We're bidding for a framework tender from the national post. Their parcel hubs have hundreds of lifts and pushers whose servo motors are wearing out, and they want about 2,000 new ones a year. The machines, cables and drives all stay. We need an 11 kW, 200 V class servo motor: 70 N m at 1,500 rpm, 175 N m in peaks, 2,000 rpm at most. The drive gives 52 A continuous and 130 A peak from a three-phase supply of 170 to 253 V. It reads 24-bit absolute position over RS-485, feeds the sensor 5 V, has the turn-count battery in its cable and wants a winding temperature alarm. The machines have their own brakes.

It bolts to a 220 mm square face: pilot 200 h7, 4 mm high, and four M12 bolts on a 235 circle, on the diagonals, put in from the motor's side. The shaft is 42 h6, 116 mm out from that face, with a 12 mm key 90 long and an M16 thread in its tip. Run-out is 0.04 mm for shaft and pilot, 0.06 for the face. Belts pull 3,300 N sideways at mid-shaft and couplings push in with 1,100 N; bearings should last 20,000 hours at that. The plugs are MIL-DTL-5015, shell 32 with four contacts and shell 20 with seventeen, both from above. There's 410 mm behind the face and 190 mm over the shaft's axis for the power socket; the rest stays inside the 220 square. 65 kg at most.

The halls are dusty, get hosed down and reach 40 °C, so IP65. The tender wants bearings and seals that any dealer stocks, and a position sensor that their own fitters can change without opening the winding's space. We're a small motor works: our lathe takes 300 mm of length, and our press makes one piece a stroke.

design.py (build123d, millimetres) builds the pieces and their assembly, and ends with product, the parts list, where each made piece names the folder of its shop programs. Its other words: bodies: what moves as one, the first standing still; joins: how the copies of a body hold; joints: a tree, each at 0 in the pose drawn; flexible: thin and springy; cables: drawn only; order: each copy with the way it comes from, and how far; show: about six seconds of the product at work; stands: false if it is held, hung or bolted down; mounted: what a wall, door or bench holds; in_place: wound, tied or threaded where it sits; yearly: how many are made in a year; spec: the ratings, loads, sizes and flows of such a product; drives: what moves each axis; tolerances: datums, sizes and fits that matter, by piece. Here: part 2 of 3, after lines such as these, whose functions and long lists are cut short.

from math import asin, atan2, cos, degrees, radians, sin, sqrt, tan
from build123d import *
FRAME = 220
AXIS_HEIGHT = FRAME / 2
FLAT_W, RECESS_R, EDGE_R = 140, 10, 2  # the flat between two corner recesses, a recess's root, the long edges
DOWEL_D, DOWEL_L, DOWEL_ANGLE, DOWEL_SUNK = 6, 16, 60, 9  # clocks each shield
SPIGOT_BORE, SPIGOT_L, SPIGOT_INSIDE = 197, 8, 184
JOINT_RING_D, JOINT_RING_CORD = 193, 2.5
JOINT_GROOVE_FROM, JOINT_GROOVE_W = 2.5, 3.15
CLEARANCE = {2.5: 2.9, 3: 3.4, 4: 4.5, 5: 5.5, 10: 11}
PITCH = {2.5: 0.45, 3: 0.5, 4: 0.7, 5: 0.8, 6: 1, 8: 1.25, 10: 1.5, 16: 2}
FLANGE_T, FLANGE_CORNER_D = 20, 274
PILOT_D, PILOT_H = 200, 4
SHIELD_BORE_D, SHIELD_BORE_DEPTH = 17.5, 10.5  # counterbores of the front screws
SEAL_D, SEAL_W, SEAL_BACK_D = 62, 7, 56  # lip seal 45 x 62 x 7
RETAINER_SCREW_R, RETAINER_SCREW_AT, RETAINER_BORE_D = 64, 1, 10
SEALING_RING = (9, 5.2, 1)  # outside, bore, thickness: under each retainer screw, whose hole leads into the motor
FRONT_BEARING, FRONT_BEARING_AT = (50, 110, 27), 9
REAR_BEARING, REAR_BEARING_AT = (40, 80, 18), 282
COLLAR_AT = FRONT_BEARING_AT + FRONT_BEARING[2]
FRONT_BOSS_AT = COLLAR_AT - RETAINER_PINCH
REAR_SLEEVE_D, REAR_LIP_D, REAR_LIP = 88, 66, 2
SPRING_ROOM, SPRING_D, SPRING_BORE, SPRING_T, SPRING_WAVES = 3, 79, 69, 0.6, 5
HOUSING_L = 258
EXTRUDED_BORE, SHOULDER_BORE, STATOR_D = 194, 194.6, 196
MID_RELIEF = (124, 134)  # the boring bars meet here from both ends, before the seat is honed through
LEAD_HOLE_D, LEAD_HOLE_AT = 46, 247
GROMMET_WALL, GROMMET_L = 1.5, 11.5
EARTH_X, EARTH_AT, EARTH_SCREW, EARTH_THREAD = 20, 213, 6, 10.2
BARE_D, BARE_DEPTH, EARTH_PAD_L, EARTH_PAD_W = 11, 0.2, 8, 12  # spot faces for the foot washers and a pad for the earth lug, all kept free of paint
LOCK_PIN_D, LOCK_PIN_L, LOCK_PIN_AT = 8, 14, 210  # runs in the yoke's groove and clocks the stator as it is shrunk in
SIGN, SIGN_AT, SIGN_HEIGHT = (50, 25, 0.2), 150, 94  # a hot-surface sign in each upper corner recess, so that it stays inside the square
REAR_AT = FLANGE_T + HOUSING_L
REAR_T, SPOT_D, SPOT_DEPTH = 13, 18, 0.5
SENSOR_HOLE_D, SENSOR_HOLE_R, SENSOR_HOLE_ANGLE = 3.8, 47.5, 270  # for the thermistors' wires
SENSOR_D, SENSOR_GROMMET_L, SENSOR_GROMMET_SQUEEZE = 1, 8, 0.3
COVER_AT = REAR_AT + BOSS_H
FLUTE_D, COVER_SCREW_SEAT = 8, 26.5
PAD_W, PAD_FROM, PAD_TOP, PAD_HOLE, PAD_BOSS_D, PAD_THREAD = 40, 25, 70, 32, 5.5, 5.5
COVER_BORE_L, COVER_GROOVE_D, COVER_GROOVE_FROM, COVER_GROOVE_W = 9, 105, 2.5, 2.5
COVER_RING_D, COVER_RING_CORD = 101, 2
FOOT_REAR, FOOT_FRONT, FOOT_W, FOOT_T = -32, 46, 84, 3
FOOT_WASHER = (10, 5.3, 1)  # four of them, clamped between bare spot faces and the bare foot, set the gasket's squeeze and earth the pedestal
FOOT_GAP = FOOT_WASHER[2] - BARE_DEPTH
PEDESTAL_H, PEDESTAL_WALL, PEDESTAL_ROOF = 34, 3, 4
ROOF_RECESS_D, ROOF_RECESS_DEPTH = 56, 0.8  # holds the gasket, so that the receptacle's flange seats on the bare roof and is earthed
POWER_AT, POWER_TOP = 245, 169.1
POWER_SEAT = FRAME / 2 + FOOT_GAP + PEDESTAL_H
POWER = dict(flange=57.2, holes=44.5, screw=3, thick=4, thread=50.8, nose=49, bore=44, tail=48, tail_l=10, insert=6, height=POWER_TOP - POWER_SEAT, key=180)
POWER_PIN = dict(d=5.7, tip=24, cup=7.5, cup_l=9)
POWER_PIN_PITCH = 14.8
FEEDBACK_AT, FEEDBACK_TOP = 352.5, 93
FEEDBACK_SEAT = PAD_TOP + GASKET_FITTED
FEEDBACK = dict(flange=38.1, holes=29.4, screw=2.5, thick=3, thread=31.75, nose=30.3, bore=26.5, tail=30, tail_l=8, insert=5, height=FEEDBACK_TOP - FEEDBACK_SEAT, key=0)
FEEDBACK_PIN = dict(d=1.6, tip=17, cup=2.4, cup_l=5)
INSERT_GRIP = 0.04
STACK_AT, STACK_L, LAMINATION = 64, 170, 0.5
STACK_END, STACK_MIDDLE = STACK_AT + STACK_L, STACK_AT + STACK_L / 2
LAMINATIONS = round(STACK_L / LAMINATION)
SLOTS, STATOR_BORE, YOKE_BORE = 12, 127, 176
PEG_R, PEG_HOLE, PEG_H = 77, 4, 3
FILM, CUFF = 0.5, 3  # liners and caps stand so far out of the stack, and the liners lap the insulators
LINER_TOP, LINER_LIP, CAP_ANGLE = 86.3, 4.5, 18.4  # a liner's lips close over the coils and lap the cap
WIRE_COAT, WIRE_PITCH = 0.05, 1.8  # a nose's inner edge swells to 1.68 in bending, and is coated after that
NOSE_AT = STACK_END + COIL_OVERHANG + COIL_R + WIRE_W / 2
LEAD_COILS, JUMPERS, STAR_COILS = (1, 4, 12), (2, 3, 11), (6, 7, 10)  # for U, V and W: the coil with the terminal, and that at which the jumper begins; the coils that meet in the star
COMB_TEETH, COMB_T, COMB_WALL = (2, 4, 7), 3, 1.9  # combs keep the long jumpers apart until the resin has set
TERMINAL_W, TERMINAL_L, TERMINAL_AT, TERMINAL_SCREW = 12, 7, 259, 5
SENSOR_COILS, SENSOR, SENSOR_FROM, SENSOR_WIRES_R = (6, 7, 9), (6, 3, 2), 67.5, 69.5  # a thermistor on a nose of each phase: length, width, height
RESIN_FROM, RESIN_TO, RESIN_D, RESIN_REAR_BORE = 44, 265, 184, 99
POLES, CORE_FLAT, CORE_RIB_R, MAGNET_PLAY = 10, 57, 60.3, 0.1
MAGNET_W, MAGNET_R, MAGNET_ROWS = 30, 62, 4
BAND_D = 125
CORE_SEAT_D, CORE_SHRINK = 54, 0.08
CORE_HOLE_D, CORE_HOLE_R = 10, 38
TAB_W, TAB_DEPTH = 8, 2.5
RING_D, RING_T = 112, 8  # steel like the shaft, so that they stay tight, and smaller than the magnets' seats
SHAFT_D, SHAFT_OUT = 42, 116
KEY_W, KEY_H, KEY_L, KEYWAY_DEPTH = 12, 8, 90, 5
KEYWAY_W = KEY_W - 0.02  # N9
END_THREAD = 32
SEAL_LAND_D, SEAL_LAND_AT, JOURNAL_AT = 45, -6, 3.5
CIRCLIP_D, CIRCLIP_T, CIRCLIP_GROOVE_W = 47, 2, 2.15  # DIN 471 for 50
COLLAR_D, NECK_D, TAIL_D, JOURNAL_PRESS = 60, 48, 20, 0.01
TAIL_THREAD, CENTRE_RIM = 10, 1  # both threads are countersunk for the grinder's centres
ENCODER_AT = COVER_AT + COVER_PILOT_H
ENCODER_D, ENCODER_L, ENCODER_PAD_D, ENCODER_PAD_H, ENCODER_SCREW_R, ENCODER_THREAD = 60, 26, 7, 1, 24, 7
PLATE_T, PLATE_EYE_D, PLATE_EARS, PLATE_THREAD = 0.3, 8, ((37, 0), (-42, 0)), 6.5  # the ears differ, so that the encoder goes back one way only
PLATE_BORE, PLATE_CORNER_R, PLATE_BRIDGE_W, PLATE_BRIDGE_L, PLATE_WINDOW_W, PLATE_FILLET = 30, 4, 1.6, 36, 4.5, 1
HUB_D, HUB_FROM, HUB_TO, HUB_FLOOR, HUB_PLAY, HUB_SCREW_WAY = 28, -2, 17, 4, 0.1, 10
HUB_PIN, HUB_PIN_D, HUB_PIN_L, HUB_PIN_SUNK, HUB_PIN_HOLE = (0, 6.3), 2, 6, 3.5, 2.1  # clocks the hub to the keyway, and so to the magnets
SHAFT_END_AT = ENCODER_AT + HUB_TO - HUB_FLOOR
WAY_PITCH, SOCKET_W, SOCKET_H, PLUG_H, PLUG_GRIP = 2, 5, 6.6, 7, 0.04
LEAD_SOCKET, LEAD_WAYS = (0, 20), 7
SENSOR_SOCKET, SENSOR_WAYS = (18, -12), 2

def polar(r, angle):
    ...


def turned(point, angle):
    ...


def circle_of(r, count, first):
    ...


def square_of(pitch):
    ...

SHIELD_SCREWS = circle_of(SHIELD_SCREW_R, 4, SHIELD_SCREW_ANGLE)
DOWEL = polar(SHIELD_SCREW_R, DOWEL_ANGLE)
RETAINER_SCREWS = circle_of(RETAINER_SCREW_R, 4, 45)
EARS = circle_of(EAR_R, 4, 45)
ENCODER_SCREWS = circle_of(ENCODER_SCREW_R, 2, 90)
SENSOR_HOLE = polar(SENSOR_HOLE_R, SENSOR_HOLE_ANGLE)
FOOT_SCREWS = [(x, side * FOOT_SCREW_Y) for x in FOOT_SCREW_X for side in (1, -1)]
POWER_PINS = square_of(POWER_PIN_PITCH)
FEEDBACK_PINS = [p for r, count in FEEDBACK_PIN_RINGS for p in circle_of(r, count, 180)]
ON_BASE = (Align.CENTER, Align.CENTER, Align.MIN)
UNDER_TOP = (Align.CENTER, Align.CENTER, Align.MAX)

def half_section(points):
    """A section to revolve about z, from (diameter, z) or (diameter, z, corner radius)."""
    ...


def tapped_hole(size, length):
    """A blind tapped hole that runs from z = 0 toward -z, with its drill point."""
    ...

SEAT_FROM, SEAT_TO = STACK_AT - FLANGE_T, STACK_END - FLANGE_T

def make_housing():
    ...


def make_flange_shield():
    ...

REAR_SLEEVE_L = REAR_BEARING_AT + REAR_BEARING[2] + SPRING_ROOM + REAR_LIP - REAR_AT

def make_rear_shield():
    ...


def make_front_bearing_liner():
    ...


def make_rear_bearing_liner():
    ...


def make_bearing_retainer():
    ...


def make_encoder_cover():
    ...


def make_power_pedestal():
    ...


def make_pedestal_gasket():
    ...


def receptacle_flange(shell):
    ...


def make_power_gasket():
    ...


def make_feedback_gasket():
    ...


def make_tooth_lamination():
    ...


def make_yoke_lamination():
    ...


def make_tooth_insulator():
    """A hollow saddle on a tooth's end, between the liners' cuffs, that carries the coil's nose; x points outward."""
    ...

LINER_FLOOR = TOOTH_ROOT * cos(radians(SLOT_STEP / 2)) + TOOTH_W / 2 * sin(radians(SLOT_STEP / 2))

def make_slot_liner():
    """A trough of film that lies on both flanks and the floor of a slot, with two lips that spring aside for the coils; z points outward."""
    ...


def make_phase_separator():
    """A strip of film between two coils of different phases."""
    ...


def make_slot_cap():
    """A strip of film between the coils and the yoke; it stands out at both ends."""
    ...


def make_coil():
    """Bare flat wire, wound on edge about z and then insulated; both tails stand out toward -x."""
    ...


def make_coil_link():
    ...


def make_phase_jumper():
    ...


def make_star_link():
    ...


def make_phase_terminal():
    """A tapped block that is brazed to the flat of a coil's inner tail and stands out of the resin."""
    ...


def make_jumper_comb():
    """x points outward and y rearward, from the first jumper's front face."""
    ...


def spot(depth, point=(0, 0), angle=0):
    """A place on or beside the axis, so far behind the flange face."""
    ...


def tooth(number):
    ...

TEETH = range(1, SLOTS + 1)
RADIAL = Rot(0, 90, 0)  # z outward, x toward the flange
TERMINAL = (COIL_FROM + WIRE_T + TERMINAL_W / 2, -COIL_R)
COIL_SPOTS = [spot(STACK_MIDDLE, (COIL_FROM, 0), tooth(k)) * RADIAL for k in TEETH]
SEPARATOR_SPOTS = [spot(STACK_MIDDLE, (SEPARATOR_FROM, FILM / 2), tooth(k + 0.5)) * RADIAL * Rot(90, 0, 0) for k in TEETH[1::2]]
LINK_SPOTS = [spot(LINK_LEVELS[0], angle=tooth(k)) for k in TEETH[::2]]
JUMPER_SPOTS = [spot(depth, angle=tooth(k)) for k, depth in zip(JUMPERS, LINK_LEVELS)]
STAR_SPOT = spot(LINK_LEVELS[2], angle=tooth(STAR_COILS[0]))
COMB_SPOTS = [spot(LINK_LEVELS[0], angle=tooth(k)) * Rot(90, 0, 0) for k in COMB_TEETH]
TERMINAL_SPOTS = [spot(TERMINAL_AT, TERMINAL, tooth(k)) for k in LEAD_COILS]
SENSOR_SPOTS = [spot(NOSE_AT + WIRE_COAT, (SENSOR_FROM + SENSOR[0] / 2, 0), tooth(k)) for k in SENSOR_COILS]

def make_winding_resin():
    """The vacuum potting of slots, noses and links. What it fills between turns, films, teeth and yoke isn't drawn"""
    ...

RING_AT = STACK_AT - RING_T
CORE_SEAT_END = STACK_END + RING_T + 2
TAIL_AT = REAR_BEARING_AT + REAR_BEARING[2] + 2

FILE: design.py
GROOVE_AT = FRONT_BEARING_AT - CIRCLIP_GROOVE_W
SHAFT_STEPS = [  # diameter, from, to
    (SHAFT_D, -SHAFT_OUT, SEAL_LAND_AT),
    (SEAL_LAND_D, SEAL_LAND_AT, JOURNAL_AT),
    (FRONT_BEARING[0] + JOURNAL_PRESS, JOURNAL_AT, COLLAR_AT),
    (COLLAR_D, COLLAR_AT, RING_AT),
    (CORE_SEAT_D + CORE_SHRINK, RING_AT, CORE_SEAT_END),
    (NECK_D, CORE_SEAT_END, REAR_BEARING_AT),
    (REAR_BEARING[0] + JOURNAL_PRESS, REAR_BEARING_AT, TAIL_AT),
    (TAIL_D - 0.02, TAIL_AT, SHAFT_END_AT),
]
LEAD_IN = 0.8
TAB_WAY = (STACK_AT - TAB_W / 2 - 1, CORE_SEAT_END + TAB_W, CORE_SEAT_D / 2 - TAB_DEPTH)  # from, to, floor
OUTPUT_WAY = (-SHAFT_OUT - KEY_W, KEY_L - SHAFT_OUT, SHAFT_D / 2 - KEYWAY_DEPTH)


def shaft_profile(steps):
    """The outside of a run of steps; each has a lead-in on the side away from the collar."""
    points = []
    for d, start, end in steps:
        points += [(d - 2 * LEAD_IN, start), (d, start + LEAD_IN)] if start < COLLAR_AT else [(d, start)]
        points += [(d, end - LEAD_IN), (d - 2 * LEAD_IN, end)] if end > RING_AT else [(d, end)]
    return points


def keyway(width, start, end, floor):
    with BuildSketch(Plane.XZ.offset(-floor)) as slot:
        with Locations((0, (start + end) / 2)):
            SlotOverall(end - start, width, rotation=90)
    return slot.sketch


def make_shaft():
    # One piece, longer than the lathe takes: it is forged near its shape, roughed on the mill and ground all over between centres
    with BuildPart() as shaft:
        revolve(half_section([(0, -SHAFT_OUT), *shaft_profile(SHAFT_STEPS), (0, SHAFT_END_AT)]), Axis.Z)
        revolve(half_section([(CIRCLIP_D, GROOVE_AT), (COLLAR_D, GROOVE_AT), (COLLAR_D, FRONT_BEARING_AT), (CIRCLIP_D, FRONT_BEARING_AT)]), Axis.Z, mode=Mode.SUBTRACT)
        extrude(keyway(KEYWAY_W, *OUTPUT_WAY), KEY_H, dir=(0, 1, 0), mode=Mode.SUBTRACT)
        extrude(keyway(TAB_W, *TAB_WAY), KEY_H, dir=(0, 1, 0), mode=Mode.SUBTRACT)
        for end, size, length in ((Location((0, 0, -SHAFT_OUT), (180, 0, 0)), 16, END_THREAD), (Pos(0, 0, SHAFT_END_AT), 5, TAIL_THREAD)):
            with Locations(end):
                add(tapped_hole(size, length), mode=Mode.SUBTRACT)
                Cone(0, size / 2 + CENTRE_RIM, size / 2 + CENTRE_RIM, align=UNDER_TOP, mode=Mode.SUBTRACT)
        with Locations((*HUB_PIN, SHAFT_END_AT)):
            Cylinder(HUB_PIN_D / 2, HUB_PIN_SUNK, align=UNDER_TOP, mode=Mode.SUBTRACT)
    return shaft.part


def core_outline():
    """Ten flat magnet seats with a low rib between each two."""
    half = MAGNET_W / 2 + MAGNET_PLAY
    rib = sqrt(CORE_RIB_R**2 - half**2)
    return [turned(p, 90 + k * 360 / POLES) for k in range(POLES) for p in ((rib, -half), (CORE_FLAT, -half), (CORE_FLAT, half), (rib, half))]


def core_bore():
    """The bore with the tab that keys each lamination to the shaft."""
    with BuildSketch() as bore:
        Circle(CORE_SEAT_D / 2)
        with Locations((0, CORE_SEAT_D / 2)):
            RectangleRounded(TAB_W - 0.1, 2 * (TAB_DEPTH - 0.4), 0.5, mode=Mode.SUBTRACT)
    return bore.sketch


CORE_HOLES = circle_of(CORE_HOLE_R, POLES, 0)


def make_rotor_lamination():
    with BuildPart() as lamination:
        with BuildSketch():
            Polygon(core_outline(), align=None)
            add(core_bore(), mode=Mode.SUBTRACT)
            with Locations(CORE_HOLES):
                Circle(CORE_HOLE_D / 2, mode=Mode.SUBTRACT)
        extrude(amount=LAMINATION)
    return lamination.part


RING_OUTSIDE = [(RING_D - 1, 0), (RING_D, 0.5), (RING_D, RING_T - 0.5), (RING_D - 1, RING_T)]
RING_INSIDE = [(CORE_SEAT_D + 1.2, 0), (CORE_SEAT_D, 0.6), (CORE_SEAT_D, RING_T)]


def make_balance_ring():
    with BuildPart() as ring:
        revolve(half_section(RING_OUTSIDE + RING_INSIDE[::-1]), Axis.Z)
    return ring.part


# ---------------------------------------------------------------- Encoder


def make_encoder_spring_plate():
    """Keeps the encoder's body from turning. Each screw sits on a bridge square to its radius, which gives where the shaft shifts, grows or runs out."""
    (right, _), (left, _) = PLATE_EARS
    screws = [*PLATE_EARS, *ENCODER_SCREWS]
    with BuildPart() as plate:
        with BuildSketch() as outline:
            with Locations(((right + left) / 2, 0)):
                RectangleRounded(right - left + PLATE_BRIDGE_W, 2 * ENCODER_SCREW_R + PLATE_BRIDGE_W, PLATE_CORNER_R)
            with Locations([Location((x, y), degrees(atan2(y, x))) * Pos(-PLATE_BRIDGE_W / 2, 0) for x, y in screws]):
                RectangleRounded(PLATE_WINDOW_W, PLATE_BRIDGE_L, PLATE_FILLET, align=(Align.MAX, Align.CENTER), mode=Mode.SUBTRACT)
            with Locations(screws):
                Circle(PLATE_EYE_D / 2)
            fillet([v for p in screws for v in outline.vertices() if (Vector(v) - Vector(p)).length < PLATE_EYE_D and abs(Vector(v).cross(Vector(p).normalized()).Z) > 1], PLATE_FILLET)
            with Locations(screws):
                Circle(CLEARANCE[3] / 2, mode=Mode.SUBTRACT)
            Circle(PLATE_BORE / 2, mode=Mode.SUBTRACT)
        extrude(amount=PLATE_T)
    return plate.part


# ---------------------------------------------------------------- Bought parts


def ring(outside, bore, height):
    with BuildPart() as part:
        Cylinder(outside / 2, height, align=ON_BASE)
        Hole(bore / 2)
    return part.part


def bearing_sizes(bearing):
    """Pitch diameter, ball diameter, and the shoulders of the inner and the outer ring."""
    bore, outside, _ = bearing
    middle, ball = (bore + outside) / 2, 0.3 * (outside - bore)
    return middle, ball, middle - 0.62 * ball, middle + 0.62 * ball


def inner_ring(bearing):
    """The inner ring with its balls."""
    (bore, _, width), (middle, ball, shoulder, _) = bearing, bearing_sizes(bearing)
    with BuildPart() as part:
        revolve(half_section([(bore, 0, 1), (shoulder, 0), (shoulder, width), (bore, width, 1)]), Axis.Z)
        with Locations([(*p, width / 2) for p in circle_of(middle / 2, 8, 22.5)]):
            Sphere(ball / 2)
    return part.part


def outer_ring(bearing):
    """The outer ring with its raceway and seals."""
    (_, outside, width), (middle, ball, inner, shoulder) = bearing, bearing_sizes(bearing)
    seal = [(shoulder, 0), (shoulder, 0.5), (inner + 0.1, 0.5), (inner + 0.1, 2), (shoulder, 2)]
    with BuildPart() as part:
        revolve(half_section([(outside, 0, 1), *seal, *[(d, width - z) for d, z in seal[::-1]], (outside, width, 1)]), Axis.Z)
        with Locations((0, 0, width / 2)):
            Torus(middle / 2, ball / 2 + 0.05, mode=Mode.SUBTRACT)
    return part.part


def make_circlip():
    with BuildPart() as clip:
        with BuildSketch():
            with Locations((0, -1)):
                Circle(CIRCLIP_D / 2 + 4)
            with Locations([(side * 4.5, CIRCLIP_D / 2 + 3) for side in (1, -1)]):
                Circle(3.2)
                Circle(1.25, mode=Mode.SUBTRACT)
            Circle(CIRCLIP_D / 2, mode=Mode.SUBTRACT)
            Rectangle(3, CIRCLIP_D, align=(Align.CENTER, Align.MIN), mode=Mode.SUBTRACT)
        extrude(amount=CIRCLIP_T)
    return clip.part


SPRING_PRELOAD = 0.2  # it is pressed down by 1.2; its crests are drawn only so far into bearing and liner


def make_wave_spring():
    swing, steps = (SPRING_ROOM - SPRING_T) / 2 + SPRING_PRELOAD, 8
    with BuildPart() as wave:
        for k in range(steps + 1):
            with BuildSketch(Plane.XZ.rotated((0, 0, k * 360 / SPRING_WAVES / steps))):
                with Locations(((SPRING_D + SPRING_BORE) / 4, swing * cos(radians(k * 360 / steps)))):
                    Rectangle((SPRING_D - SPRING_BORE) / 2, SPRING_T)
        loft()
    with BuildPart() as spring:
        with PolarLocations(0, SPRING_WAVES):
            add(wave.part)
    return spring.part


def make_lip_seal():
    lip = SEAL_LAND_D - 0.4
    with BuildPart() as seal:
        case = [(SEAL_D + 0.1, 0), (SEAL_D + 0.1, SEAL_W), (SEAL_D - 4, SEAL_W), (SEAL_D - 4, 2)]
        revolve(half_section([*case, (lip + 5, 2), (lip + 5, SEAL_W - 1), (lip + 2, SEAL_W - 1), (lip, SEAL_W - 2), (lip, SEAL_W - 3), (lip + 2, 0)]), Axis.Z)
    return seal.part


def o_ring(bore, cord):
    with BuildPart() as part:
        Torus((bore + cord) / 2, cord / 2)
    return part.part


def make_key():
    """DIN 6885, round at the inner end and square at the tip."""
    with BuildPart() as key:
        extrude(keyway(KEY_W, -KEY_W, KEY_L, 0), KEY_H, dir=(0, 1, 0))
        split(bisect_by=Plane.XY, keep=Keep.TOP)
    return key.part


def make_magnet():
    """A loaf with a flat foot, which smooths the field; x points outward."""
    with BuildPart() as magnet:
        with BuildSketch():
            Rectangle(MAGNET_R, MAGNET_W, align=(Align.MIN, Align.CENTER))
            with Locations((-CORE_FLAT, 0)):
                Circle(MAGNET_R, mode=Mode.INTERSECT)
        extrude(amount=STACK_L / MAGNET_ROWS - 2 * MAGNET_PLAY)
    return magnet.part


def receptacle(shell):
    """The shell; its coupling thread is drawn plain."""
    top = shell["height"]
    with BuildPart() as part:
        extrude(receptacle_flange(shell), shell["thick"])
        Hole(shell["tail"] / 2 - 1)
        outside = [(shell["tail"], -shell["tail_l"]), (shell["tail"], 1), (shell["thread"], 1), (shell["thread"], top - 1), (shell["nose"], top)]
        revolve(half_section([*outside, (shell["bore"], top, 0.5), (shell["bore"], -shell["tail_l"])]), Axis.Z)
        with Locations((0, 0, shell["insert"])):
            with PolarLocations(shell["bore"] / 2 - 0.5, 1, shell["key"]):
                Box(2, 2.4, top - shell["insert"] - 0.5, align=ON_BASE)
    return part.part


def insert(shell, pins, pin):
    """The resilient insulator that holds the pins in the shell."""
    with BuildPart() as part:
        with Locations((0, 0, -shell["tail_l"])):
            Cylinder((shell["bore"] + INSERT_GRIP) / 2, shell["tail_l"] + shell["insert"], align=ON_BASE)
        with Locations(pins):
            Hole((pin["d"] - INSERT_GRIP) / 2)
    return part.part


def contact(shell, pin):
    """A pin with a round tip and a cup for its wire."""
    d, cup, back = pin["d"], pin["cup"], -shell["tail_l"]
    with BuildPart() as part:
        revolve(half_section([(0, back - pin["cup_l"]), (cup, back - pin["cup_l"]), (cup, back), (d, back), (d, pin["tip"], 0.45 * d), (0, pin["tip"])]), Axis.Z)
    return part.part


def plug_length(ways):
    return WAY_PITCH * ways + 1.8


def socket(ways):
    """An upright board socket, open at the top, with a slot for the plug's key."""
    with BuildPart() as part:
        Box(plug_length(ways) + 2, SOCKET_W, SOCKET_H, align=ON_BASE)
        with Locations((0, 0, 2)):
            Box(plug_length(ways), SOCKET_W - 1.4, SOCKET_H, align=ON_BASE, mode=Mode.SUBTRACT)
            with Locations((0, SOCKET_W / 2, 0)):
                Box(2, 2, SOCKET_H, align=ON_BASE, mode=Mode.SUBTRACT)
    return part.part


def plug(ways):
    with BuildPart() as part:
        Box(plug_length(ways) + PLUG_GRIP, SOCKET_W - 1.4 + PLUG_GRIP, PLUG_H, align=ON_BASE)
        with Locations((0, SOCKET_W / 2 - 0.7, 0)):
            Box(1.8, 1.4, PLUG_H, align=ON_BASE)
    return part.part


def make_encoder_body():
    """It stands on the spring plate with two tapped pads. Its bearings, disc, optics and board stay undrawn"""
    with BuildPart() as body:
        front, back, room = ENCODER_PAD_H, ENCODER_PAD_H + ENCODER_L, HUB_TO - PLATE_T + HUB_PLAY
        inside = [(HUB_SCREW_WAY, back), (HUB_SCREW_WAY, room), (HUB_D + HUB_PLAY, room), (HUB_D + HUB_PLAY, front)]
        revolve(half_section([(ENCODER_D, front), (ENCODER_D, back, 1.5), *inside]), Axis.Z)
        with Locations(ENCODER_SCREWS):
            Cylinder(ENCODER_PAD_D / 2, ENCODER_PAD_H, align=ON_BASE)
            Cylinder(3 / 2, ENCODER_THREAD + 1, align=ON_BASE, mode=Mode.SUBTRACT)
    return body.part


def make_encoder_hub():
    """The unit's blind hollow shaft; a centre screw draws its floor onto the shaft's tail."""
    length = HUB_TO - HUB_FROM
    inside = [(CLEARANCE[5], length), (CLEARANCE[5], length - HUB_FLOOR), (TAIL_D, length - HUB_FLOOR), (TAIL_D, 0.5), (TAIL_D + 1, 0)]
    with BuildPart() as hub:
        revolve(half_section([(HUB_D, 0), (HUB_D, length), *inside]), Axis.Z)
        with Locations((*HUB_PIN, length - HUB_FLOOR)):
            Cylinder(HUB_PIN_HOLE / 2, HUB_PIN_L - HUB_PIN_SUNK + 0.5, align=ON_BASE, mode=Mode.SUBTRACT)
    return hub.part


def make_thermistor():
    with BuildPart() as bead:
        Box(*SENSOR, align=ON_BASE)
    return bead.part


def make_warning_sign():
    with BuildPart() as sign:
        Box(*SIGN, align=ON_BASE)
    return sign.part


def make_lead_grommet():
    outside, bore = LEAD_HOLE_D + 0.2, LEAD_HOLE_D - 2 * GROMMET_WALL
    flange = [(outside, 0), (outside + 4, 0), (outside + 4, GROMMET_WALL)]
    with BuildPart() as grommet:
        revolve(half_section([(bore, -GROMMET_L, 0.5), (outside, -GROMMET_L, 0.5), *flange, (bore, GROMMET_WALL, 1)]), Axis.Z)
    return grommet.part


def make_sensor_grommet():
    """Seals two wires in their hole, and keeps grease and dust from the encoder's room."""
    with BuildPart() as grommet:
        with BuildSketch():
            Circle(SENSOR_HOLE_D / 2 + SENSOR_GROMMET_SQUEEZE)
            SlotCenterToCenter(SENSOR_D, SENSOR_D, mode=Mode.SUBTRACT)
        extrude(amount=-SENSOR_GROMMET_L)
    return grommet.part


def make_lock_pin():
    with BuildPart() as pin:
        Cylinder(LOCK_PIN_D / 2 + 0.02, LOCK_PIN_L, align=UNDER_TOP)
        chamfer(pin.edges().filter_by(GeomType.CIRCLE), 0.5)
        Hole(LOCK_PIN_D / 2 - 1.5)
        Box(LOCK_PIN_D, 0.6, LOCK_PIN_L, align=(Align.MIN, Align.CENTER, Align.MAX), mode=Mode.SUBTRACT)
    return pin.part


LUG_T, LUG_L, LUG_BARREL, LUG_RIM = 1, 16, 7, 2.5
LUG_MOUTH_H = LUG_BARREL / 2 + 0.2
LOCK_WASHERS = {5: (10, 5.3, 0.6), 6: (11, 6.4, 0.7)}


def cable_lug(size):
    """DIN 46234 for 10 mm2; its barrel points along x."""
    with BuildPart() as lug:
        with BuildSketch():
            Circle(size / 2 + LUG_RIM)
            Rectangle(LUG_L / 2 + 1, LUG_BARREL - 2, align=(Align.MIN, Align.CENTER))
        extrude(amount=LUG_T)
        Hole(LOCK_WASHERS[size][1] / 2)
        with Locations((0.75 * LUG_L, 0, LUG_MOUTH_H)):
            Cylinder(LUG_BARREL / 2, LUG_L / 2, rotation=(0, 90, 0))
    return lug.part


def dowel_pin(d, length):
    with BuildPart() as dowel:
        Cylinder(d / 2, length, align=ON_BASE)
        chamfer(dowel.edges().filter_by(GeomType.CIRCLE), d / 10)
    return dowel.part


CAP_HEADS = {3: (5.5, 2.5), 4: (7, 3), 5: (8.5, 4), 6: (10, 5), 10: (16, 8)}  # ISO 4762: head, key
PAN_HEADS = {2.5: (5, 2.1), 3: (5.6, 2.4)}  # ISO 7045: head, height


def cap_screw(size, length):
    head, key = CAP_HEADS[size]
    with BuildPart() as screw:
        revolve(half_section([(0, -length), (size - 1, -length), (size, 0.5 - length), (size, 0), (head, 0), (head, 0.9 * size), (head - 0.2 * size, size), (0, size)]), Axis.Z)
        with BuildSketch(Plane.XY.offset(size)):
            RegularPolygon(key / 2, 6, major_radius=False)
        extrude(amount=-0.55 * size, mode=Mode.SUBTRACT)
    return screw.part


def pan_screw(size, length):
    head, height = PAN_HEADS[size]
    with BuildPart() as screw:
        revolve(half_section([(0, -length), (size - 1, -length), (size, 0.5 - length), (size, 0), (head, 0), (head, height, 0.6 * height), (0, height)]), Axis.Z)
        with BuildSketch(Plane.XY.offset(height)):
            Rectangle(0.5 * head, 0.12 * head)
            Rectangle(0.12 * head, 0.5 * head)
        extrude(amount=-0.6 * height, mode=Mode.SUBTRACT)
    return screw.part


# ---------------------------------------------------------------- Places

MOTOR = Plane((0, 0, AXIS_HEIGHT), x_dir=(0, -1, 0), z_dir=(-1, 0, 0))
FLIP = Rot(0, 180, 0)
PEDESTAL = Pos(-POWER_AT, 0, FRAME + FOOT_GAP)
POWER_FLANGE = Pos(-POWER_AT, 0, AXIS_HEIGHT + POWER_SEAT)
FEEDBACK_FLANGE = Pos(-FEEDBACK_AT, 0, AXIS_HEIGHT + FEEDBACK_SEAT)
EARTH_LUG = Pos(-EARTH_AT, -EARTH_X, FRAME - BARE_DEPTH) * Rot(0, 0, 90)
LUG_ANGLES = (130, 45, 160)  # the way in which the lugs of U, V and W point
LUG_SPOTS = [Pos(*turned(TERMINAL, tooth(k)), TERMINAL_AT + TERMINAL_L) * Rot(0, 0, angle) for k, angle in zip(LEAD_COILS, LUG_ANGLES)]
ENCODER_END = ENCODER_AT + PLATE_T + ENCODER_PAD_H + ENCODER_L
SHEETS = [STACK_AT + k * LAMINATION for k in range(LAMINATIONS)]


def at(depth, point=(0, 0), angle=0):
    return MOTOR.location * spot(depth, point, angle)


if __name__ == "__main__":
    tooth_lamination, yoke_lamination, rotor_lamination = make_tooth_lamination(), make_yoke_lamination(), make_rotor_lamination()
    insulator, slot_liner, slot_cap, coil = make_tooth_insulator(), make_slot_liner(), make_slot_cap(), make_coil()
    coil_link, jumper, magnet, balance_ring = make_coil_link(), make_phase_jumper(), make_magnet(), make_balance_ring()
    separator, comb, terminal, thermistor = make_phase_separator(), make_jumper_comb(), make_phase_terminal(), make_thermistor()
    phase_lug, terminal_washer, terminal_screw = cable_lug(TERMINAL_SCREW), ring(*LOCK_WASHERS[TERMINAL_SCREW]), cap_screw(TERMINAL_SCREW, 8)
    sealing_ring, foot_washer, warning_sign = ring(*SEALING_RING), ring(*FOOT_WASHER), make_warning_sign()
    joint_ring, dowel = o_ring(JOINT_RING_D, JOINT_RING_CORD), dowel_pin(DOWEL_D, DOWEL_L)
    power_pin, feedback_pin = contact(POWER, POWER_PIN), contact(FEEDBACK, FEEDBACK_PIN)
    shield_screw, retainer_screw, cover_screw, foot_screw = cap_screw(10, 30), cap_screw(5, 40), cap_screw(4, 35), cap_screw(5, 12)
    encoder_screw, power_screw, feedback_screw = cap_screw(3, 6), pan_screw(3, 10), pan_screw(2.5, 8)
    ring_middle = JOINT_GROOVE_FROM + JOINT_GROOVE_W / 2
    assembly = Compound(children=[
        at(FLANGE_T) * make_housing(),  # Housing-1
        at(0) * make_flange_shield(),  # Flange shield-1
        at(REAR_AT) * make_rear_shield(),  # Rear shield-1
        at(FRONT_BOSS_AT) * FLIP * make_front_bearing_liner(),  # Front bearing liner-1
        at(REAR_AT) * make_rear_bearing_liner(),  # Rear bearing liner-1
        at(COLLAR_AT) * make_bearing_retainer(),  # Bearing retainer-1
        *[at(depth) * joint_ring for depth in (FLANGE_T + ring_middle, REAR_AT - ring_middle)],  # Shield O-ring
        *[at(depth, DOWEL) * dowel for depth in (FLANGE_T + DOWEL_SUNK - DOWEL_L, REAR_AT - DOWEL_SUNK)],  # Dowel
        *[at(SHIELD_BORE_DEPTH, p) * FLIP * shield_screw for p in SHIELD_SCREWS],  # Shield screw
        *[at(REAR_AT + REAR_T - SPOT_DEPTH, p) * shield_screw for p in SHIELD_SCREWS],  # Shield screw
        *[at(RETAINER_SCREW_AT, p) * FLIP * retainer_screw for p in RETAINER_SCREWS],  # Retainer screw
        *[at(RETAINER_SCREW_AT, p) * sealing_ring for p in RETAINER_SCREWS],  # Sealing ring
        at(SEAL_W - PILOT_H) * FLIP * make_lip_seal(),  # Lip seal-1
        at(FRONT_BEARING_AT) * outer_ring(FRONT_BEARING),  # Front bearing outer ring-1
        at(FRONT_BEARING_AT) * inner_ring(FRONT_BEARING),  # Front bearing inner ring-1
        at(REAR_BEARING_AT) * outer_ring(REAR_BEARING),  # Rear bearing outer ring-1
        at(REAR_BEARING_AT) * inner_ring(REAR_BEARING),  # Rear bearing inner ring-1
        at(FRONT_BEARING_AT - CIRCLIP_T) * make_circlip(),  # Circlip-1
        at(REAR_AT + REAR_SLEEVE_L - REAR_LIP - SPRING_ROOM / 2) * make_wave_spring(),  # Wave spring-1
        *[at(depth) * tooth_lamination for depth in SHEETS],  # Tooth lamination
        at(STACK_AT) * yoke_lamination,  # Yoke lamination-1
        Pos(-LOCK_PIN_AT, 0, FRAME) * make_lock_pin(),  # Lock pin-1
        *[at(STACK_AT, (PEG_R, 0), tooth(k)) * Rot(180, 0, 0) * insulator for k in TEETH],  # Tooth insulator
        *[at(STACK_END, (PEG_R, 0), tooth(k)) * insulator for k in TEETH],  # Tooth insulator
        *[at(STACK_MIDDLE, (LINER_FLOOR, 0), tooth(k + 0.5)) * RADIAL * slot_liner for k in TEETH],  # Slot liner
        *[at(STACK_AT - CUFF, angle=tooth(k + 0.5) - CAP_ANGLE / 2) * slot_cap for k in TEETH],  # Slot cap
        *[at(0) * place * separator for place in SEPARATOR_SPOTS],  # Phase separator
        *[at(0) * place * coil for place in COIL_SPOTS],  # Coil
        *[at(0) * place * coil_link for place in LINK_SPOTS],  # Coil link
        *[at(0) * place * jumper for place in JUMPER_SPOTS],  # Phase jumper
        at(0) * STAR_SPOT * make_star_link(),  # Star link-1
        *[at(0) * place * comb for place in COMB_SPOTS],  # Jumper comb
        *[at(0) * place * terminal for place in TERMINAL_SPOTS],  # Phase terminal
        *[at(0) * place * thermistor for place in SENSOR_SPOTS],  # Thermistor
        at(0) * make_winding_resin(),  # Winding resin-1
        *[at(0) * place * phase_lug for place in LUG_SPOTS],  # Phase lug
        *[at(LUG_T) * place * terminal_washer for place in LUG_SPOTS],  # Terminal washer
        *[at(LUG_T + LOCK_WASHERS[TERMINAL_SCREW][2]) * place * terminal_screw for place in LUG_SPOTS],  # Terminal screw
        at(0) * make_shaft(),  # Shaft-1
        at(-SHAFT_OUT, (0, SHAFT_D / 2 - KEYWAY_DEPTH)) * make_key(),  # Key-1
        *[at(depth) * rotor_lamination for depth in SHEETS],  # Rotor lamination
        *[at(depth) * balance_ring for depth in (RING_AT, STACK_END)],  # Balance ring
        *[at(STACK_AT + row * STACK_L / MAGNET_ROWS + MAGNET_PLAY, (CORE_FLAT, 0), 90 + pole * 360 / POLES) * magnet for pole in range(POLES) for row in range(MAGNET_ROWS)],  # Magnet
        at(STACK_AT) * ring(BAND_D, 2 * MAGNET_R + 0.04, STACK_L),  # Magnet band-1
        at(SHAFT_END_AT - HUB_PIN_SUNK, HUB_PIN) * dowel_pin(HUB_PIN_D, HUB_PIN_L),  # Hub pin-1
        at(ENCODER_AT + HUB_FROM) * make_encoder_hub(),  # Encoder hub-1
        at(ENCODER_AT + PLATE_T) * make_encoder_body(),  # Encoder body-1
        at(ENCODER_AT + HUB_TO) * cap_screw(5, 12),  # Hub screw-1
        at(ENCODER_AT) * make_encoder_spring_plate(),  # Encoder spring plate-1
        *[at(ENCODER_AT, p) * FLIP * encoder_screw for p in ENCODER_SCREWS],  # Encoder screw
        *[at(ENCODER_AT + PLATE_T, p) * encoder_screw for p in PLATE_EARS],  # Encoder screw
        at(ENCODER_AT, SENSOR_HOLE) * make_sensor_grommet(),  # Sensor grommet-1
        at(ENCODER_END, LEAD_SOCKET) * socket(LEAD_WAYS),  # Lead socket-1
        at(ENCODER_END + 2, LEAD_SOCKET) * plug(LEAD_WAYS),  # Lead plug-1
        at(ENCODER_END, SENSOR_SOCKET) * socket(SENSOR_WAYS),  # Thermistor socket-1
        at(ENCODER_END + 2, SENSOR_SOCKET) * plug(SENSOR_WAYS),  # Thermistor plug-1
        at(COVER_AT) * make_encoder_cover(),  # Encoder cover-1
        at(COVER_AT + COVER_GROOVE_FROM + COVER_GROOVE_W / 2) * o_ring(COVER_RING_D, COVER_RING_CORD),  # Cover O-ring-1
        *[at(COVER_AT + COVER_SCREW_SEAT, p) * cover_screw for p in EARS],  # Cover screw
        Pos(-FEEDBACK_AT, 0, AXIS_HEIGHT + PAD_TOP) * make_feedback_gasket(),  # Feedback gasket-1
        FEEDBACK_FLANGE * receptacle(FEEDBACK),  # Feedback receptacle-1
        FEEDBACK_FLANGE * insert(FEEDBACK, FEEDBACK_PINS, FEEDBACK_PIN),  # Feedback insert-1
        *[FEEDBACK_FLANGE * Pos(p) * feedback_pin for p in FEEDBACK_PINS],  # Feedback pin
        *[FEEDBACK_FLANGE * Pos(*p, FEEDBACK["thick"]) * feedback_screw for p in square_of(FEEDBACK["holes"])],  # Feedback screw
        Pos(-POWER_AT, 0, FRAME) * make_pedestal_gasket(),  # Pedestal gasket-1
        *[PEDESTAL * Pos(*p, -FOOT_WASHER[2]) * foot_washer for p in FOOT_SCREWS],  # Foot washer
        Pos(-LEAD_HOLE_AT, 0, FRAME) * make_lead_grommet(),  # Lead grommet-1
        PEDESTAL * make_power_pedestal(),  # Power pedestal-1
        *[PEDESTAL * Pos(*p, FOOT_T) * foot_screw for p in FOOT_SCREWS],  # Pedestal screw
        PEDESTAL * Pos(0, 0, PEDESTAL_H - ROOF_RECESS_DEPTH) * make_power_gasket(),  # Power gasket-1
        POWER_FLANGE * receptacle(POWER),  # Power receptacle-1
        POWER_FLANGE * insert(POWER, POWER_PINS, POWER_PIN),  # Power insert-1
        *[POWER_FLANGE * Pos(p) * power_pin for p in POWER_PINS],  # Power pin
        *[POWER_FLANGE * Pos(*p, POWER["thick"]) * power_screw for p in square_of(POWER["holes"])],  # Power screw
        EARTH_LUG * cable_lug(EARTH_SCREW),  # Earth lug-1
        EARTH_LUG * Pos(0, 0, LUG_T) * ring(*LOCK_WASHERS[EARTH_SCREW]),  # Earth washer-1
        EARTH_LUG * Pos(0, 0, LUG_T + LOCK_WASHERS[EARTH_SCREW][2]) * cap_screw(EARTH_SCREW, 10),  # Earth screw-1
        *[Pos(-SIGN_AT, side * FLAT_W / 2, AXIS_HEIGHT + SIGN_HEIGHT) * Rot(-90 * side, 0, 0) * warning_sign for side in (-1, 1)],  # Warning sign
    ])


def copies(name, count, first=1):
    return [f"{name}-{k}" for k in range(first, first + count)]


def way(x, y, z):
    """A direction about the shaft, in the product's frame."""
    return [-z, -x, y]


def wire(d, finish, *stations):
    """A lead through (x, y, depth, direction) about the shaft."""
    return {"d": d, "finish": finish, "through": [["frame", [-z, -x, AXIS_HEIGHT + y], way(*heading)] for x, y, z, heading in stations]}

def put(names, side, travel):
    return {"put": [names] if isinstance(names, str) else names, "from": side, "travel": travel}


def stacked(names):
    return [{"put": names[:1]}, *[put(name, REAR, 5) for name in names[1:]]]


def bonded(names):
    return [[a, b, "glue"] for a, b in zip(names, names[1:])]


def outward(angle):
    return way(*polar(1, angle), 0)


def made(folder, material, finish):
    return {"folder": folder, "material": material, "finish": finish}


def bought(name, material, finish, **more):
    return {"bought": name, "material": material, "finish": finish, **more}


def held_to(size, d, *heights):
    """Round faces about a piece's axis that are held to an ISO band."""
    return {"features": [{"at": [0, -d / 2, z], "size": size} for z in heights]}


FRONT, REAR, ABOVE = [1, 0, 0], [-1, 0, 0], [0, 0, 1]
PAINT = "#303030 paint"
TOOTH_STACK, ROTOR_STACK = (copies(f"{name} lamination", LAMINATIONS) for name in ("Tooth", "Rotor"))
YOKE_STACK = "Yoke lamination-1"
POWER_UNIT = "box receptacle MS3102 32-17 with 4 solder pins, 80 A 900 V, shell in conductive black zinc-nickel"
FEEDBACK_UNIT = "box receptacle MS3102 20-29 with 17 solder pins"
ENCODER_UNIT = "absolute optical encoder, size 60, blind hollow shaft 20, own bearings, 24 bits a turn, turn counter on a 3.6 V battery at 30 uA with low-battery alarm, thermistor input, RS-485, 5 V 150 mA"
ENCODER_PIECES = ["Encoder body-1", "Encoder hub-1", "Lead socket-1", "Thermistor socket-1"]
MAGNETS = copies("Magnet", POLES * MAGNET_ROWS)
SPIGOT_LANDS = (JOINT_GROOVE_FROM / 2, JOINT_GROOVE_FROM + JOINT_GROOVE_W + 0.5)
LOCKED = [(copies("Retainer screw", 4), "Bearing retainer-1"), (copies("Encoder screw", 2), "Encoder body-1"), (copies("Encoder screw", 2, 3), "Rear shield-1"), (["Hub screw-1"], "Shaft-1")]
LOCKED += [(copies("Power screw", 4), "Power pedestal-1"), (copies("Feedback screw", 4), "Encoder cover-1")]
POTTED = [*copies("Coil", SLOTS), *copies("Slot cap", SLOTS), *copies("Phase separator", SLOTS // 2), *copies("Jumper comb", 3), *copies("Phase terminal", 3), *copies("Thermistor", 3)]
HONED_SEATS = ((SPIGOT_BORE, SPIGOT_L / 2, HOUSING_L - SPIGOT_L / 2), (STATOR_D, (SEAT_FROM + MID_RELIEF[0]) / 2, (MID_RELIEF[1] + SEAT_TO) / 2))


def phase_lead(place, finish, cup, *bends):
    """From a pin's cup, through the grommet, to the mouth of the lug at that place."""
    mouth = (place * Pos(LUG_L, 0, LUG_MOUTH_H)).position
    into = (place * Pos(0, 0, LUG_MOUTH_H)).position - mouth
    return wire(LEAD_D, finish, (cup[0], CUP_HEIGHT, POWER_AT + cup[1], DOWN), *bends, (*mouth, tuple(into)))


# The four leads are soldered to the loose receptacle and sleeved on the bench. The phase leads, 10 mm2 in silicone, drop through the grommet
# with their crimped lugs, which are screwed to the terminals through the open rear end
LEAD_D, UP, DOWN, BACK = 7, (0, 1, 0), (0, -1, 0), (0, 0, 1)
CUP, CUP_HEIGHT = POWER_PIN_PITCH / 2, POWER_SEAT - POWER["tail_l"] - POWER_PIN["cup_l"]
POWER_LEADS = [
    phase_lead(LUG_SPOTS[0], "red silicone", (CUP, CUP), (10, 106, 255.5, (1, -9, 2)), (18.5, 88, 265, (7, -6, 5))),
    phase_lead(LUG_SPOTS[1], "white silicone", (-CUP, CUP), (-9, 106, 256, (-1.5, -10, 2.5)), (-21, 86, 266.5, (-8, -5, 3.5))),
    phase_lead(LUG_SPOTS[2], "black silicone", (CUP, -CUP), (5.5, 108.5, 243.8, (-2.5, -7.5, 6)), (6.5, 92.5, 263.2, (4, -6, 7)), (30, 58, 270.5, (6, -8, 0))),
]
# The earth lead is a flat 10 mm2 braid in its sleeve; its loop lets the pedestal stand aside while the lug is screwed down
BRAID_T = 3
EARTH_MOUTH = (EARTH_X - LUG_L, FRAME / 2 - BARE_DEPTH + LUG_MOUTH_H, EARTH_AT, (-1, 0, 0))
EARTH_LOOP = [(-22, 116, 238, BACK), (0, 120, 266, (1, 0, 0)), (24, 120, 241, (0, -2, -9)), (20.5, 117, 228.5, (-6, -2, -7)), (10, 115, 224.5, (-9, 0, 1)), (0.5, 115, 230, (-1, 0, 1)), (-5, 118, 235.3, (-5, 7, 5))]
EARTH_LEAD = wire(BRAID_T, "green silicone", EARTH_MOUTH, *EARTH_LOOP, (-CUP, CUP_HEIGHT, POWER_AT - CUP, UP))

SIGNAL_D, SIGNAL_BEND, SIGNAL_LOOP, PLUG_TOP = 1.2, 5.5, 25, ENCODER_END + 2 + PLUG_H
SIGNAL_CUP = FEEDBACK_SEAT - FEEDBACK["tail_l"] - FEEDBACK_PIN["cup_l"]
SIGNAL_COLOURS = ("red", "black", "blue", "white", "orange", "brown", "grey")  # 5 V, 0 V, data +, data -, battery +, battery -, shield
SIGNAL_PINS = sorted((p for p in FEEDBACK_PINS[:11] if p[0] < 5), key=lambda p: -p[1])


def signal_wire(number):
    """From a way of the plug to a pin, with a loop that lets it be plugged in before the cover goes on."""
    x, (along, across) = LEAD_SOCKET[0] + (number - (LEAD_WAYS - 1) / 2) * WAY_PITCH, SIGNAL_PINS[number]
    near, middle, far = (PLUG_TOP + k * SIGNAL_BEND for k in (1, 2, 3))
    loop = [(x, LEAD_SOCKET[1] - SIGNAL_BEND, near, DOWN), (x, -SIGNAL_LOOP, near, DOWN), (x, -SIGNAL_LOOP - SIGNAL_BEND, middle, BACK), (x, -SIGNAL_LOOP, far, UP), (x, SIGNAL_LOOP, far, UP)]
    return wire(SIGNAL_D, f"{SIGNAL_COLOURS[number]} plastic", (x, LEAD_SOCKET[1], PLUG_TOP, BACK), *loop, (-across, SIGNAL_CUP, FEEDBACK_AT - along, UP))


SENSOR_RUN = RESIN_TO + 5


def sensor_leg(coil_number, side, heading):
    """Where a thermistor's wire leaves the bead and the resin."""
    point = turned((SENSOR_WIRES_R, side * SENSOR_D / 2), tooth(coil_number))
    return [(*point, depth, heading) for depth in (NOSE_AT + WIRE_COAT + SENSOR[2], RESIN_TO)]


def sensor_link(one, other):
    """Over the resin, from one thermistor to the next."""
    over = [(*polar(SENSOR_WIRES_R, angle), SENSOR_RUN, (*polar(1, angle + 90), 0)) for angle in (tooth(one) + 5, tooth(other) - 5)]
    return wire(SENSOR_D, "yellow plastic", *sensor_leg(one, 1, BACK), *over, *sensor_leg(other, -1, (0, 0, -1))[::-1])


def sensor_lead(coil_number, side):
    """From an end of the chain, through the rear shield and round the encoder, to the plug, into which its contact is clipped last."""
    bead, hole = Vector(sensor_leg(coil_number, side, BACK)[0][:2]), Vector(SENSOR_HOLE) + (side * SENSOR_D / 2, 0)
    toward = (hole - bead).normalized()
    over = [(*tuple(p)[:2], SENSOR_RUN + 2, tuple(toward)) for p in (bead + 7 * toward, hole - 6 * toward)]
    x, y = SENSOR_SOCKET[0] + side * WAY_PITCH / 2, SENSOR_SOCKET[1]
    behind = [(x, y - 24, ENCODER_END, BACK), (x, y - 12, PLUG_TOP + 8, UP), (x, y, PLUG_TOP, (0, 0, -1))]
    return wire(SENSOR_D, "yellow plastic", *sensor_leg(coil_number, side, BACK), *over, *[(hole.X, hole.Y, depth, BACK) for depth in (REAR_AT, ENCODER_AT)], *behind)


SENSOR_WIRES = [sensor_lead(SENSOR_COILS[0], -1), *map(sensor_link, SENSOR_COILS, SENSOR_COILS[1:]), sensor_lead(SENSOR_COILS[-1], 1)]


product = {
    "name": "Servo motor 11 kW",
    "yearly": 2000,
    "pieces": {
        "Housing": made("housing", "aluminium 6063-T6", PAINT),
        "Flange shield": made("flange_shield", "aluminium A356", PAINT),
        "Rear shield": made("rear_shield", "aluminium A356", PAINT),
        "Encoder cover": made("encoder_cover", "aluminium A380", PAINT),
        "Power pedestal": made("power_pedestal", "aluminium A380", PAINT),
        "Front bearing liner": made("front_bearing_liner", "steel C45", "steel"),
        "Rear bearing liner": made("rear_bearing_liner", "steel C45", "steel"),
        "Bearing retainer": made("bearing_retainer", "mild steel S235", "zinc steel"),
        "Tooth lamination": made("tooth_lamination", "electrical steel M400-50A", "steel"),
        "Yoke lamination": made("yoke_lamination", "electrical steel M400-50A", "steel"),
        "Rotor lamination": made("rotor_lamination", "electrical steel M400-50A", "steel"),
        "Tooth insulator": made("tooth_insulator", "PPS-GF40", "#d8cfb4 plastic"),
        "Slot liner": made("slot_liner", "PET", "white plastic") | {"flexible": True},  # liner, cap and separator are polyester film faced with aramid paper, class F
        "Slot cap": made("slot_cap", "PET", "white plastic"),
        "Phase separator": made("phase_separator", "PET", "white plastic"),
        "Coil": made("coil", "copper", "copper"),
        "Coil link": made("coil_link", "copper", "copper"),
        "Phase jumper": made("phase_jumper", "copper", "copper"),
        "Star link": made("star_link", "copper", "copper"),
        "Phase terminal": made("phase_terminal", "brass C360", "brass"),
        "Jumper comb": made("jumper_comb", "PPS-GF40", "#d8cfb4 plastic"),
        "Shaft": made("shaft", "steel C45", "steel"),
        "Balance ring": made("balance_ring", "steel C45", "steel"),
        "Encoder spring plate": made("encoder_spring_plate", "stainless spring steel 301", "stainless steel") | {"flexible": True},
        "Pedestal gasket": made("pedestal_gasket", "rubber FKM", "black rubber"),
        "Power gasket": made("power_gasket", "rubber NBR", "black rubber"),
        "Feedback gasket": made("feedback_gasket", "rubber NBR", "black rubber"),
        "Magnet": bought("NdFeB magnet N38UH 42.3 x 30 x 5, nickel coated", "steel", "nickel", grams=42),  # sintered NdFeB, magnetised north and south in turn
        "Magnet band": bought("glass-fibre epoxy banding tape, class H", "PA6-GF30", "#c9b36a plastic", grams=60),  # glass roving in epoxy
        "Winding resin": bought("filled epoxy potting resin, class H", "epoxy", "#3a2a20 plastic", grams=1270),
        "Thermistor": bought("PTC winding thermistor DIN 44082, 140 C, in a polyester sleeve for 2.5 kV, one of a triplet", "PET", "white plastic"),
        "Front bearing outer ring": bought("ball bearing 6310-2RS, FKM seals, high-temperature grease", "bearing steel 100Cr6", "steel", grams=590),
        "Front bearing inner ring": bought("ball bearing 6310-2RS, FKM seals, high-temperature grease", "bearing steel 100Cr6", "steel", grams=490),  # each inner ring is drawn with its balls and without the cage
        "Rear bearing outer ring": bought("ball bearing 6208-2RS, FKM seals, high-temperature grease", "bearing steel 100Cr6", "steel", grams=210),
        "Rear bearing inner ring": bought("ball bearing 6208-2RS, FKM seals, high-temperature grease", "bearing steel 100Cr6", "steel", grams=160),
        "Circlip": bought("circlip DIN 471 50 x 2", "spring steel", "blackened steel", flexible=True),
        "Wave spring": bought("wave spring washer 79 x 69 x 0.6 for an 80 mm bearing, 4.2 high when free, 170 N at 3", "spring steel", "blackened steel", flexible=True),
        "Lip seal": bought("shaft lip seal DIN 3760 45 x 62 x 7", "rubber FKM", "black rubber", grams=20),
        "Shield O-ring": bought(f"ORING {JOINT_RING_D}x{JOINT_RING_CORD}", "rubber FKM", "black rubber"),
        "Cover O-ring": bought(f"ORING {COVER_RING_D}x{COVER_RING_CORD}", "rubber NBR", "black rubber"),
        "Key": bought("parallel key DIN 6885 12 x 8 x 90", "steel C45", "steel"),
        "Lock pin": bought(f"slotted spring pin ISO 8752 {LOCK_PIN_D} x {LOCK_PIN_L}", "spring steel", "blackened steel"),
        "Sealing ring": bought("copper sealing ring DIN 7603 A 5 x 9 x 1", "copper", "copper"),
        "Lead grommet": bought(f"sleeve grommet for a {LEAD_HOLE_D} mm hole", "rubber FKM", "black rubber"),
        "Sensor grommet": bought(f"two-wire cable seal for a {SENSOR_HOLE_D} mm hole", "rubber NBR", "black rubber"),
        "Warning sign": bought("hot-surface sign ISO 7010 W017, self-adhesive polyester 50 x 25 for 150 C", "PET", "yellow plastic"),
        "Power receptacle": bought(POWER_UNIT, "aluminium A380", "#303030 zinc"),
        "Power insert": bought(POWER_UNIT, "rubber CR", "black rubber"),
        "Power pin": bought(POWER_UNIT, "brass C360", "silver"),
        "Feedback receptacle": bought(FEEDBACK_UNIT, "aluminium A380", PAINT),
        "Feedback insert": bought(FEEDBACK_UNIT, "rubber CR", "black rubber"),
        "Feedback pin": bought(FEEDBACK_UNIT, "brass C360", "silver"),
        "Phase lug": bought(f"cable lug DIN 46234 10 mm2 M{TERMINAL_SCREW}", "copper", "tin"),
        "Earth lug": bought(f"cable lug DIN 46234 10 mm2 M{EARTH_SCREW}", "copper", "tin"),
        "Terminal washer": bought("serrated lock washer DIN 6798 A 5.3", "spring steel", "zinc steel"),  # lock washers are drawn pressed flat, without their teeth
        "Earth washer": bought("serrated lock washer DIN 6798 A 6.4", "spring steel", "zinc steel"),
        "Encoder body": bought(ENCODER_UNIT, "aluminium A380", "aluminium", grams=160, threads=[{"male": False, "d": 3, "pitch": PITCH[3], "from": [*p, 0], "to": [*p, ENCODER_THREAD]} for p in ENCODER_SCREWS]),
        "Encoder hub": bought(ENCODER_UNIT, "stainless steel 303", "steel", grams=60),
        "Lead socket": bought(ENCODER_UNIT, "PA6", "white plastic"),
        "Thermistor socket": bought(ENCODER_UNIT, "PA6", "white plastic"),
        "Lead plug": bought("plug JST PH, 7 ways", "PA6", "white plastic"),
        "Thermistor plug": bought("plug JST PH, 2 ways", "PA6", "white plastic"),
        "Dowel": {"bought": f"ISO2338 {DOWEL_D}x{DOWEL_L}"},
        "Hub pin": {"bought": f"ISO2338 {HUB_PIN_D}x{HUB_PIN_L}"},
        "Foot washer": {"bought": "ISO7089 M5"},
        "Shield screw": {"bought": "ISO4762 M10x30", "finish": PAINT},
        "Retainer screw": {"bought": "ISO4762 M5x40", "finish": "blackened steel"},
        "Cover screw": {"bought": "ISO4762 M4x35", "finish": PAINT},
        "Pedestal screw": {"bought": "ISO4762 M5x12", "finish": PAINT},
        "Power screw": {"bought": "ISO7045 M3x10", "finish": PAINT},
        "Feedback screw": {"bought": "ISO7045 M2.5x8", "finish": PAINT},
        "Encoder screw": {"bought": "ISO4762 M3x6"},
        "Hub screw": {"bought": "ISO4762 M5x12"},
        "Terminal screw": {"bought": f"ISO4762 M{TERMINAL_SCREW}x8", "finish": "zinc steel"},
        "Earth screw": {"bought": f"ISO4762 M{EARTH_SCREW}x10", "finish": "zinc steel"},
    },
    "bodies": {
        "frame": ["Housing-1"],
        "rotor": ["Shaft-1", "Key-1", "Circlip-1", "Front bearing inner ring-1", "Rear bearing inner ring-1", *copies("Balance ring", 2), *ROTOR_STACK, *MAGNETS, "Magnet band-1", "Hub pin-1", "Encoder hub-1", "Hub screw-1"],
    },
    "joins": [
        # Laminations are bonded by their baking varnish; the yoke is shrunk and bonded into the housing, the rotor core is shrunk onto the shaft
        *bonded(TOOTH_STACK), *bonded(ROTOR_STACK),
        *[[YOKE_STACK, "Housing-1", join] for join in ("press", "glue")],
        *[[name, "Shaft-1", "press"] for name in ROTOR_STACK],
        # The potting resin sets teeth, yoke, insulation, coils, links and terminals together
        *[[name, "Winding resin-1", "glue"] for name in (TOOTH_STACK[0], TOOTH_STACK[-1], YOKE_STACK, *POTTED)],
        *[[name, TOOTH_STACK[0], "glue"] for name in copies("Tooth insulator", SLOTS) + copies("Slot liner", SLOTS)],
        *[[name, TOOTH_STACK[-1], "glue"] for name in copies("Tooth insulator", SLOTS, SLOTS + 1)],
        # Links, jumpers, star and terminals are resistance-brazed to the coils' tails, over a water-cooled clamp that keeps the heat from the insulation; not soft-soldered
        *[[f"Phase terminal-{n}", f"Coil-{k}", "solder"] for n, k in enumerate(LEAD_COILS, 1)],
        *[[f"Coil link-{(k + 1) // 2}", f"Coil-{k}", "solder"] for k in TEETH],
        *[[f"Phase jumper-{n}", f"Coil-{(k + across - 1) % SLOTS + 1}", "solder"] for n, k in enumerate(JUMPERS, 1) for across in (0, SLOTS // 2)],
        *[["Star link-1", f"Coil-{k}", "solder"] for k in STAR_COILS],
        *[[name, ROTOR_STACK[int((k % MAGNET_ROWS + 0.5) * LAMINATIONS / MAGNET_ROWS)], "glue"] for k, name in enumerate(MAGNETS)],
        *[["Magnet band-1", name, "glue"] for name in MAGNETS[::MAGNET_ROWS]],
        *[[name, "Shaft-1", "press"] for name in (*copies("Balance ring", 2), "Front bearing inner ring-1", "Rear bearing inner ring-1", "Hub pin-1", "Key-1")],
        ["Circlip-1", "Shaft-1", "snap"],
        ["Lock pin-1", "Housing-1", "press"],
        ["Lead grommet-1", "Housing-1", "press"],
        ["Sensor grommet-1", "Rear shield-1", "press"],
        ["Front bearing liner-1", "Flange shield-1", "press"],
        ["Rear bearing liner-1", "Rear shield-1", "press"],
        ["Lip seal-1", "Flange shield-1", "press"],
        *[[name, "Housing-1", "press"] for name in copies("Dowel", 2)],
        *[[name, "Housing-1", "glue"] for name in copies("Warning sign", 2)],
        # A removable thread locker holds the screws that turn, are small, or could drop into the motor
        *[[name, base, "glue"] for names, base in LOCKED for name in names],
        *[[f"{name} plug-1", f"{name} socket-1", "press"] for name in ("Lead", "Thermistor")],
        # Each receptacle is sold with its insert and pins in place
        *[[f"{name} insert-1", f"{name} receptacle-1", "press"] for name in ("Power", "Feedback")],
        *[[pin, f"{name} insert-1", "press"] for name, pins in (("Power", POWER_PINS), ("Feedback", FEEDBACK_PINS)) for pin in copies(f"{name} pin", len(pins))],
    ],
    "joints": [{"name": "shaft", "type": "hinge", "on": "frame", "moves": "rotor", "at": [0, 0, AXIS_HEIGHT], "axis": FRONT}],
    "drives": [{"joint": "shaft", "by": ["Tooth lamination-1", "Magnet-1"], "rated": 70, "peak": 175, "speed": 2000 * 6, "brake": False}],
    # Supply and signals, all from the drive in its cabinet, which also holds the fuses and the safe-torque-off stop circuit:
    #   U, V, W   200 V three-phase, 52 A rated and 130 A peak: power pins, 10 mm2 leads, lugs, terminals of coils 1, 4 and 12; four coils of ten turns in series a phase, in star
    #   earth     the fourth power pin, a 10 mm2 braid, the lug and its own screw on the housing's bare pad; from there through the foot washers to the pedestal, and through its roof to the receptacle's shell
    #   5 V       150 mA for the encoder: feedback pins, lead plug
    #   3.6 V     30 uA from the battery in the feedback cable, by the same lead, with which the encoder counts turns while the drive is off
    #   data      one RS-485 pair in the same lead; it carries position, battery alarm and winding temperature alarm to the drive
    #   shield    the lead's seventh wire, to the encoder's metal body, and through the spring plate to the rear shield's bare end face
    #   winding   three thermistors in series, through a grommet in the rear shield to the thermistor plug on the encoder
    "cables": [*POWER_LEADS, EARTH_LEAD, *[signal_wire(k) for k in range(LEAD_WAYS)], *SENSOR_WIRES],
    "order": [
        {"group": "stator", "steps": [
            *stacked(TOOTH_STACK),
            put(copies("Tooth insulator", SLOTS), FRONT, 10),
            put(copies("Tooth insulator", SLOTS, SLOTS + 1), REAR, 10),
            *[put(f"Slot liner-{k}", outward(tooth(k + 0.5)), 30) for k in TEETH],
            *[put(f"Coil-{k}", outward(tooth(k)), 30) for k in TEETH],
            *[put(f"Phase separator-{k // 2}", outward(tooth(k + 0.5)), 30) for k in TEETH[1::2]],
            put(YOKE_STACK, FRONT, 205),
            put(copies("Slot cap", SLOTS), FRONT, 200),
            put(copies("Coil link", SLOTS // 2), REAR, 15),
            *[put(name, REAR, 15) for name in copies("Phase jumper", 3)],
            put("Star link-1", REAR, 15),
            put(copies("Phase terminal", 3), REAR, 15),
            *[put(f"Jumper comb-{n}", outward(tooth(k) + 180), 12) for n, k in enumerate(COMB_TEETH, 1)],
            put(copies("Thermistor", 3), REAR, 15),
            {"put": ["Winding resin-1"], "in_place": "poured"},
        ]},
        {"group": "flange", "steps": [{"put": ["Flange shield-1"]}, put("Front bearing liner-1", REAR, 35), put("Shield O-ring-1", REAR, 20)]},
        {"group": "front bearing", "steps": [{"put": ["Bearing retainer-1"]}, put(["Front bearing outer ring-1", "Front bearing inner ring-1"], FRONT, 10)]},
        {"group": "core", "steps": stacked(ROTOR_STACK)},
        {"group": "rotor", "steps": [
            {"put": ["Shaft-1"]},
            put("Hub pin-1", REAR, 10),
            put("Balance ring-1", REAR, 280),
            put("@core", REAR, 270),
            put("Balance ring-2", REAR, 90),
            *[put(name, outward(90 + k // MAGNET_ROWS * 360 / POLES), 15) for k, name in enumerate(MAGNETS)],
            {"put": ["Magnet band-1"], "in_place": "wound"},
            put("@front bearing", FRONT, 165),
            put("Circlip-1", FRONT, 130),
            put(["Rear bearing outer ring-1", "Rear bearing inner ring-1"], REAR, 45),
            put("@flange", FRONT, 160),
            put(copies("Sealing ring", 4), FRONT, 10),
            put(copies("Retainer screw", 4), FRONT, 50),
            put("Lip seal-1", FRONT, 125),
        ]},
        {"group": "rear end", "steps": [{"put": ["Rear shield-1"]}, put("Rear bearing liner-1", FRONT, 40), put("Wave spring-1", FRONT, 40), put("Shield O-ring-2", FRONT, 10)]},
        {"group": "encoder", "steps": [{"put": ENCODER_PIECES}, put("Encoder spring plate-1", FRONT, 10), put(copies("Encoder screw", 2), FRONT, 10)]},
        {"group": "cover", "steps": [
            {"put": ["Encoder cover-1"]},
            put("Cover O-ring-1", FRONT, 10),
            put("Feedback gasket-1", ABOVE, 10),
            put(["Feedback receptacle-1", "Feedback insert-1", *copies("Feedback pin", len(FEEDBACK_PINS))], ABOVE, 20),
            put(copies("Feedback screw", 4), ABOVE, 30),
        ]},
        {"group": "foot seal", "steps": [{"put": ["Pedestal gasket-1"]}, put(copies("Foot washer", 4), ABOVE, 5)]},
        {"group": "power inlet", "steps": [
            {"put": ["Power pedestal-1"]},
            put("Power gasket-1", ABOVE, 10),
            put(["Power receptacle-1", "Power insert-1", *copies("Power pin", len(POWER_PINS))], ABOVE, 25),
            put(copies("Power screw", 4), ABOVE, 35),
        ]},
        {"put": ["Housing-1"]},
        put("Lock pin-1", ABOVE, 20),
        put("@stator", REAR, 240),
        put("Lead grommet-1", ABOVE, 15),
        put("@foot seal", ABOVE, 10),
        put("Earth lug-1", ABOVE, 10),
        put("Earth washer-1", ABOVE, 10),
        put("Earth screw-1", ABOVE, 20),
        put("@power inlet", ABOVE, 15),
        put(copies("Pedestal screw", 4), ABOVE, 45),
        put(copies("Phase lug", 3), REAR, 15),
        put(copies("Terminal washer", 3), REAR, 15),
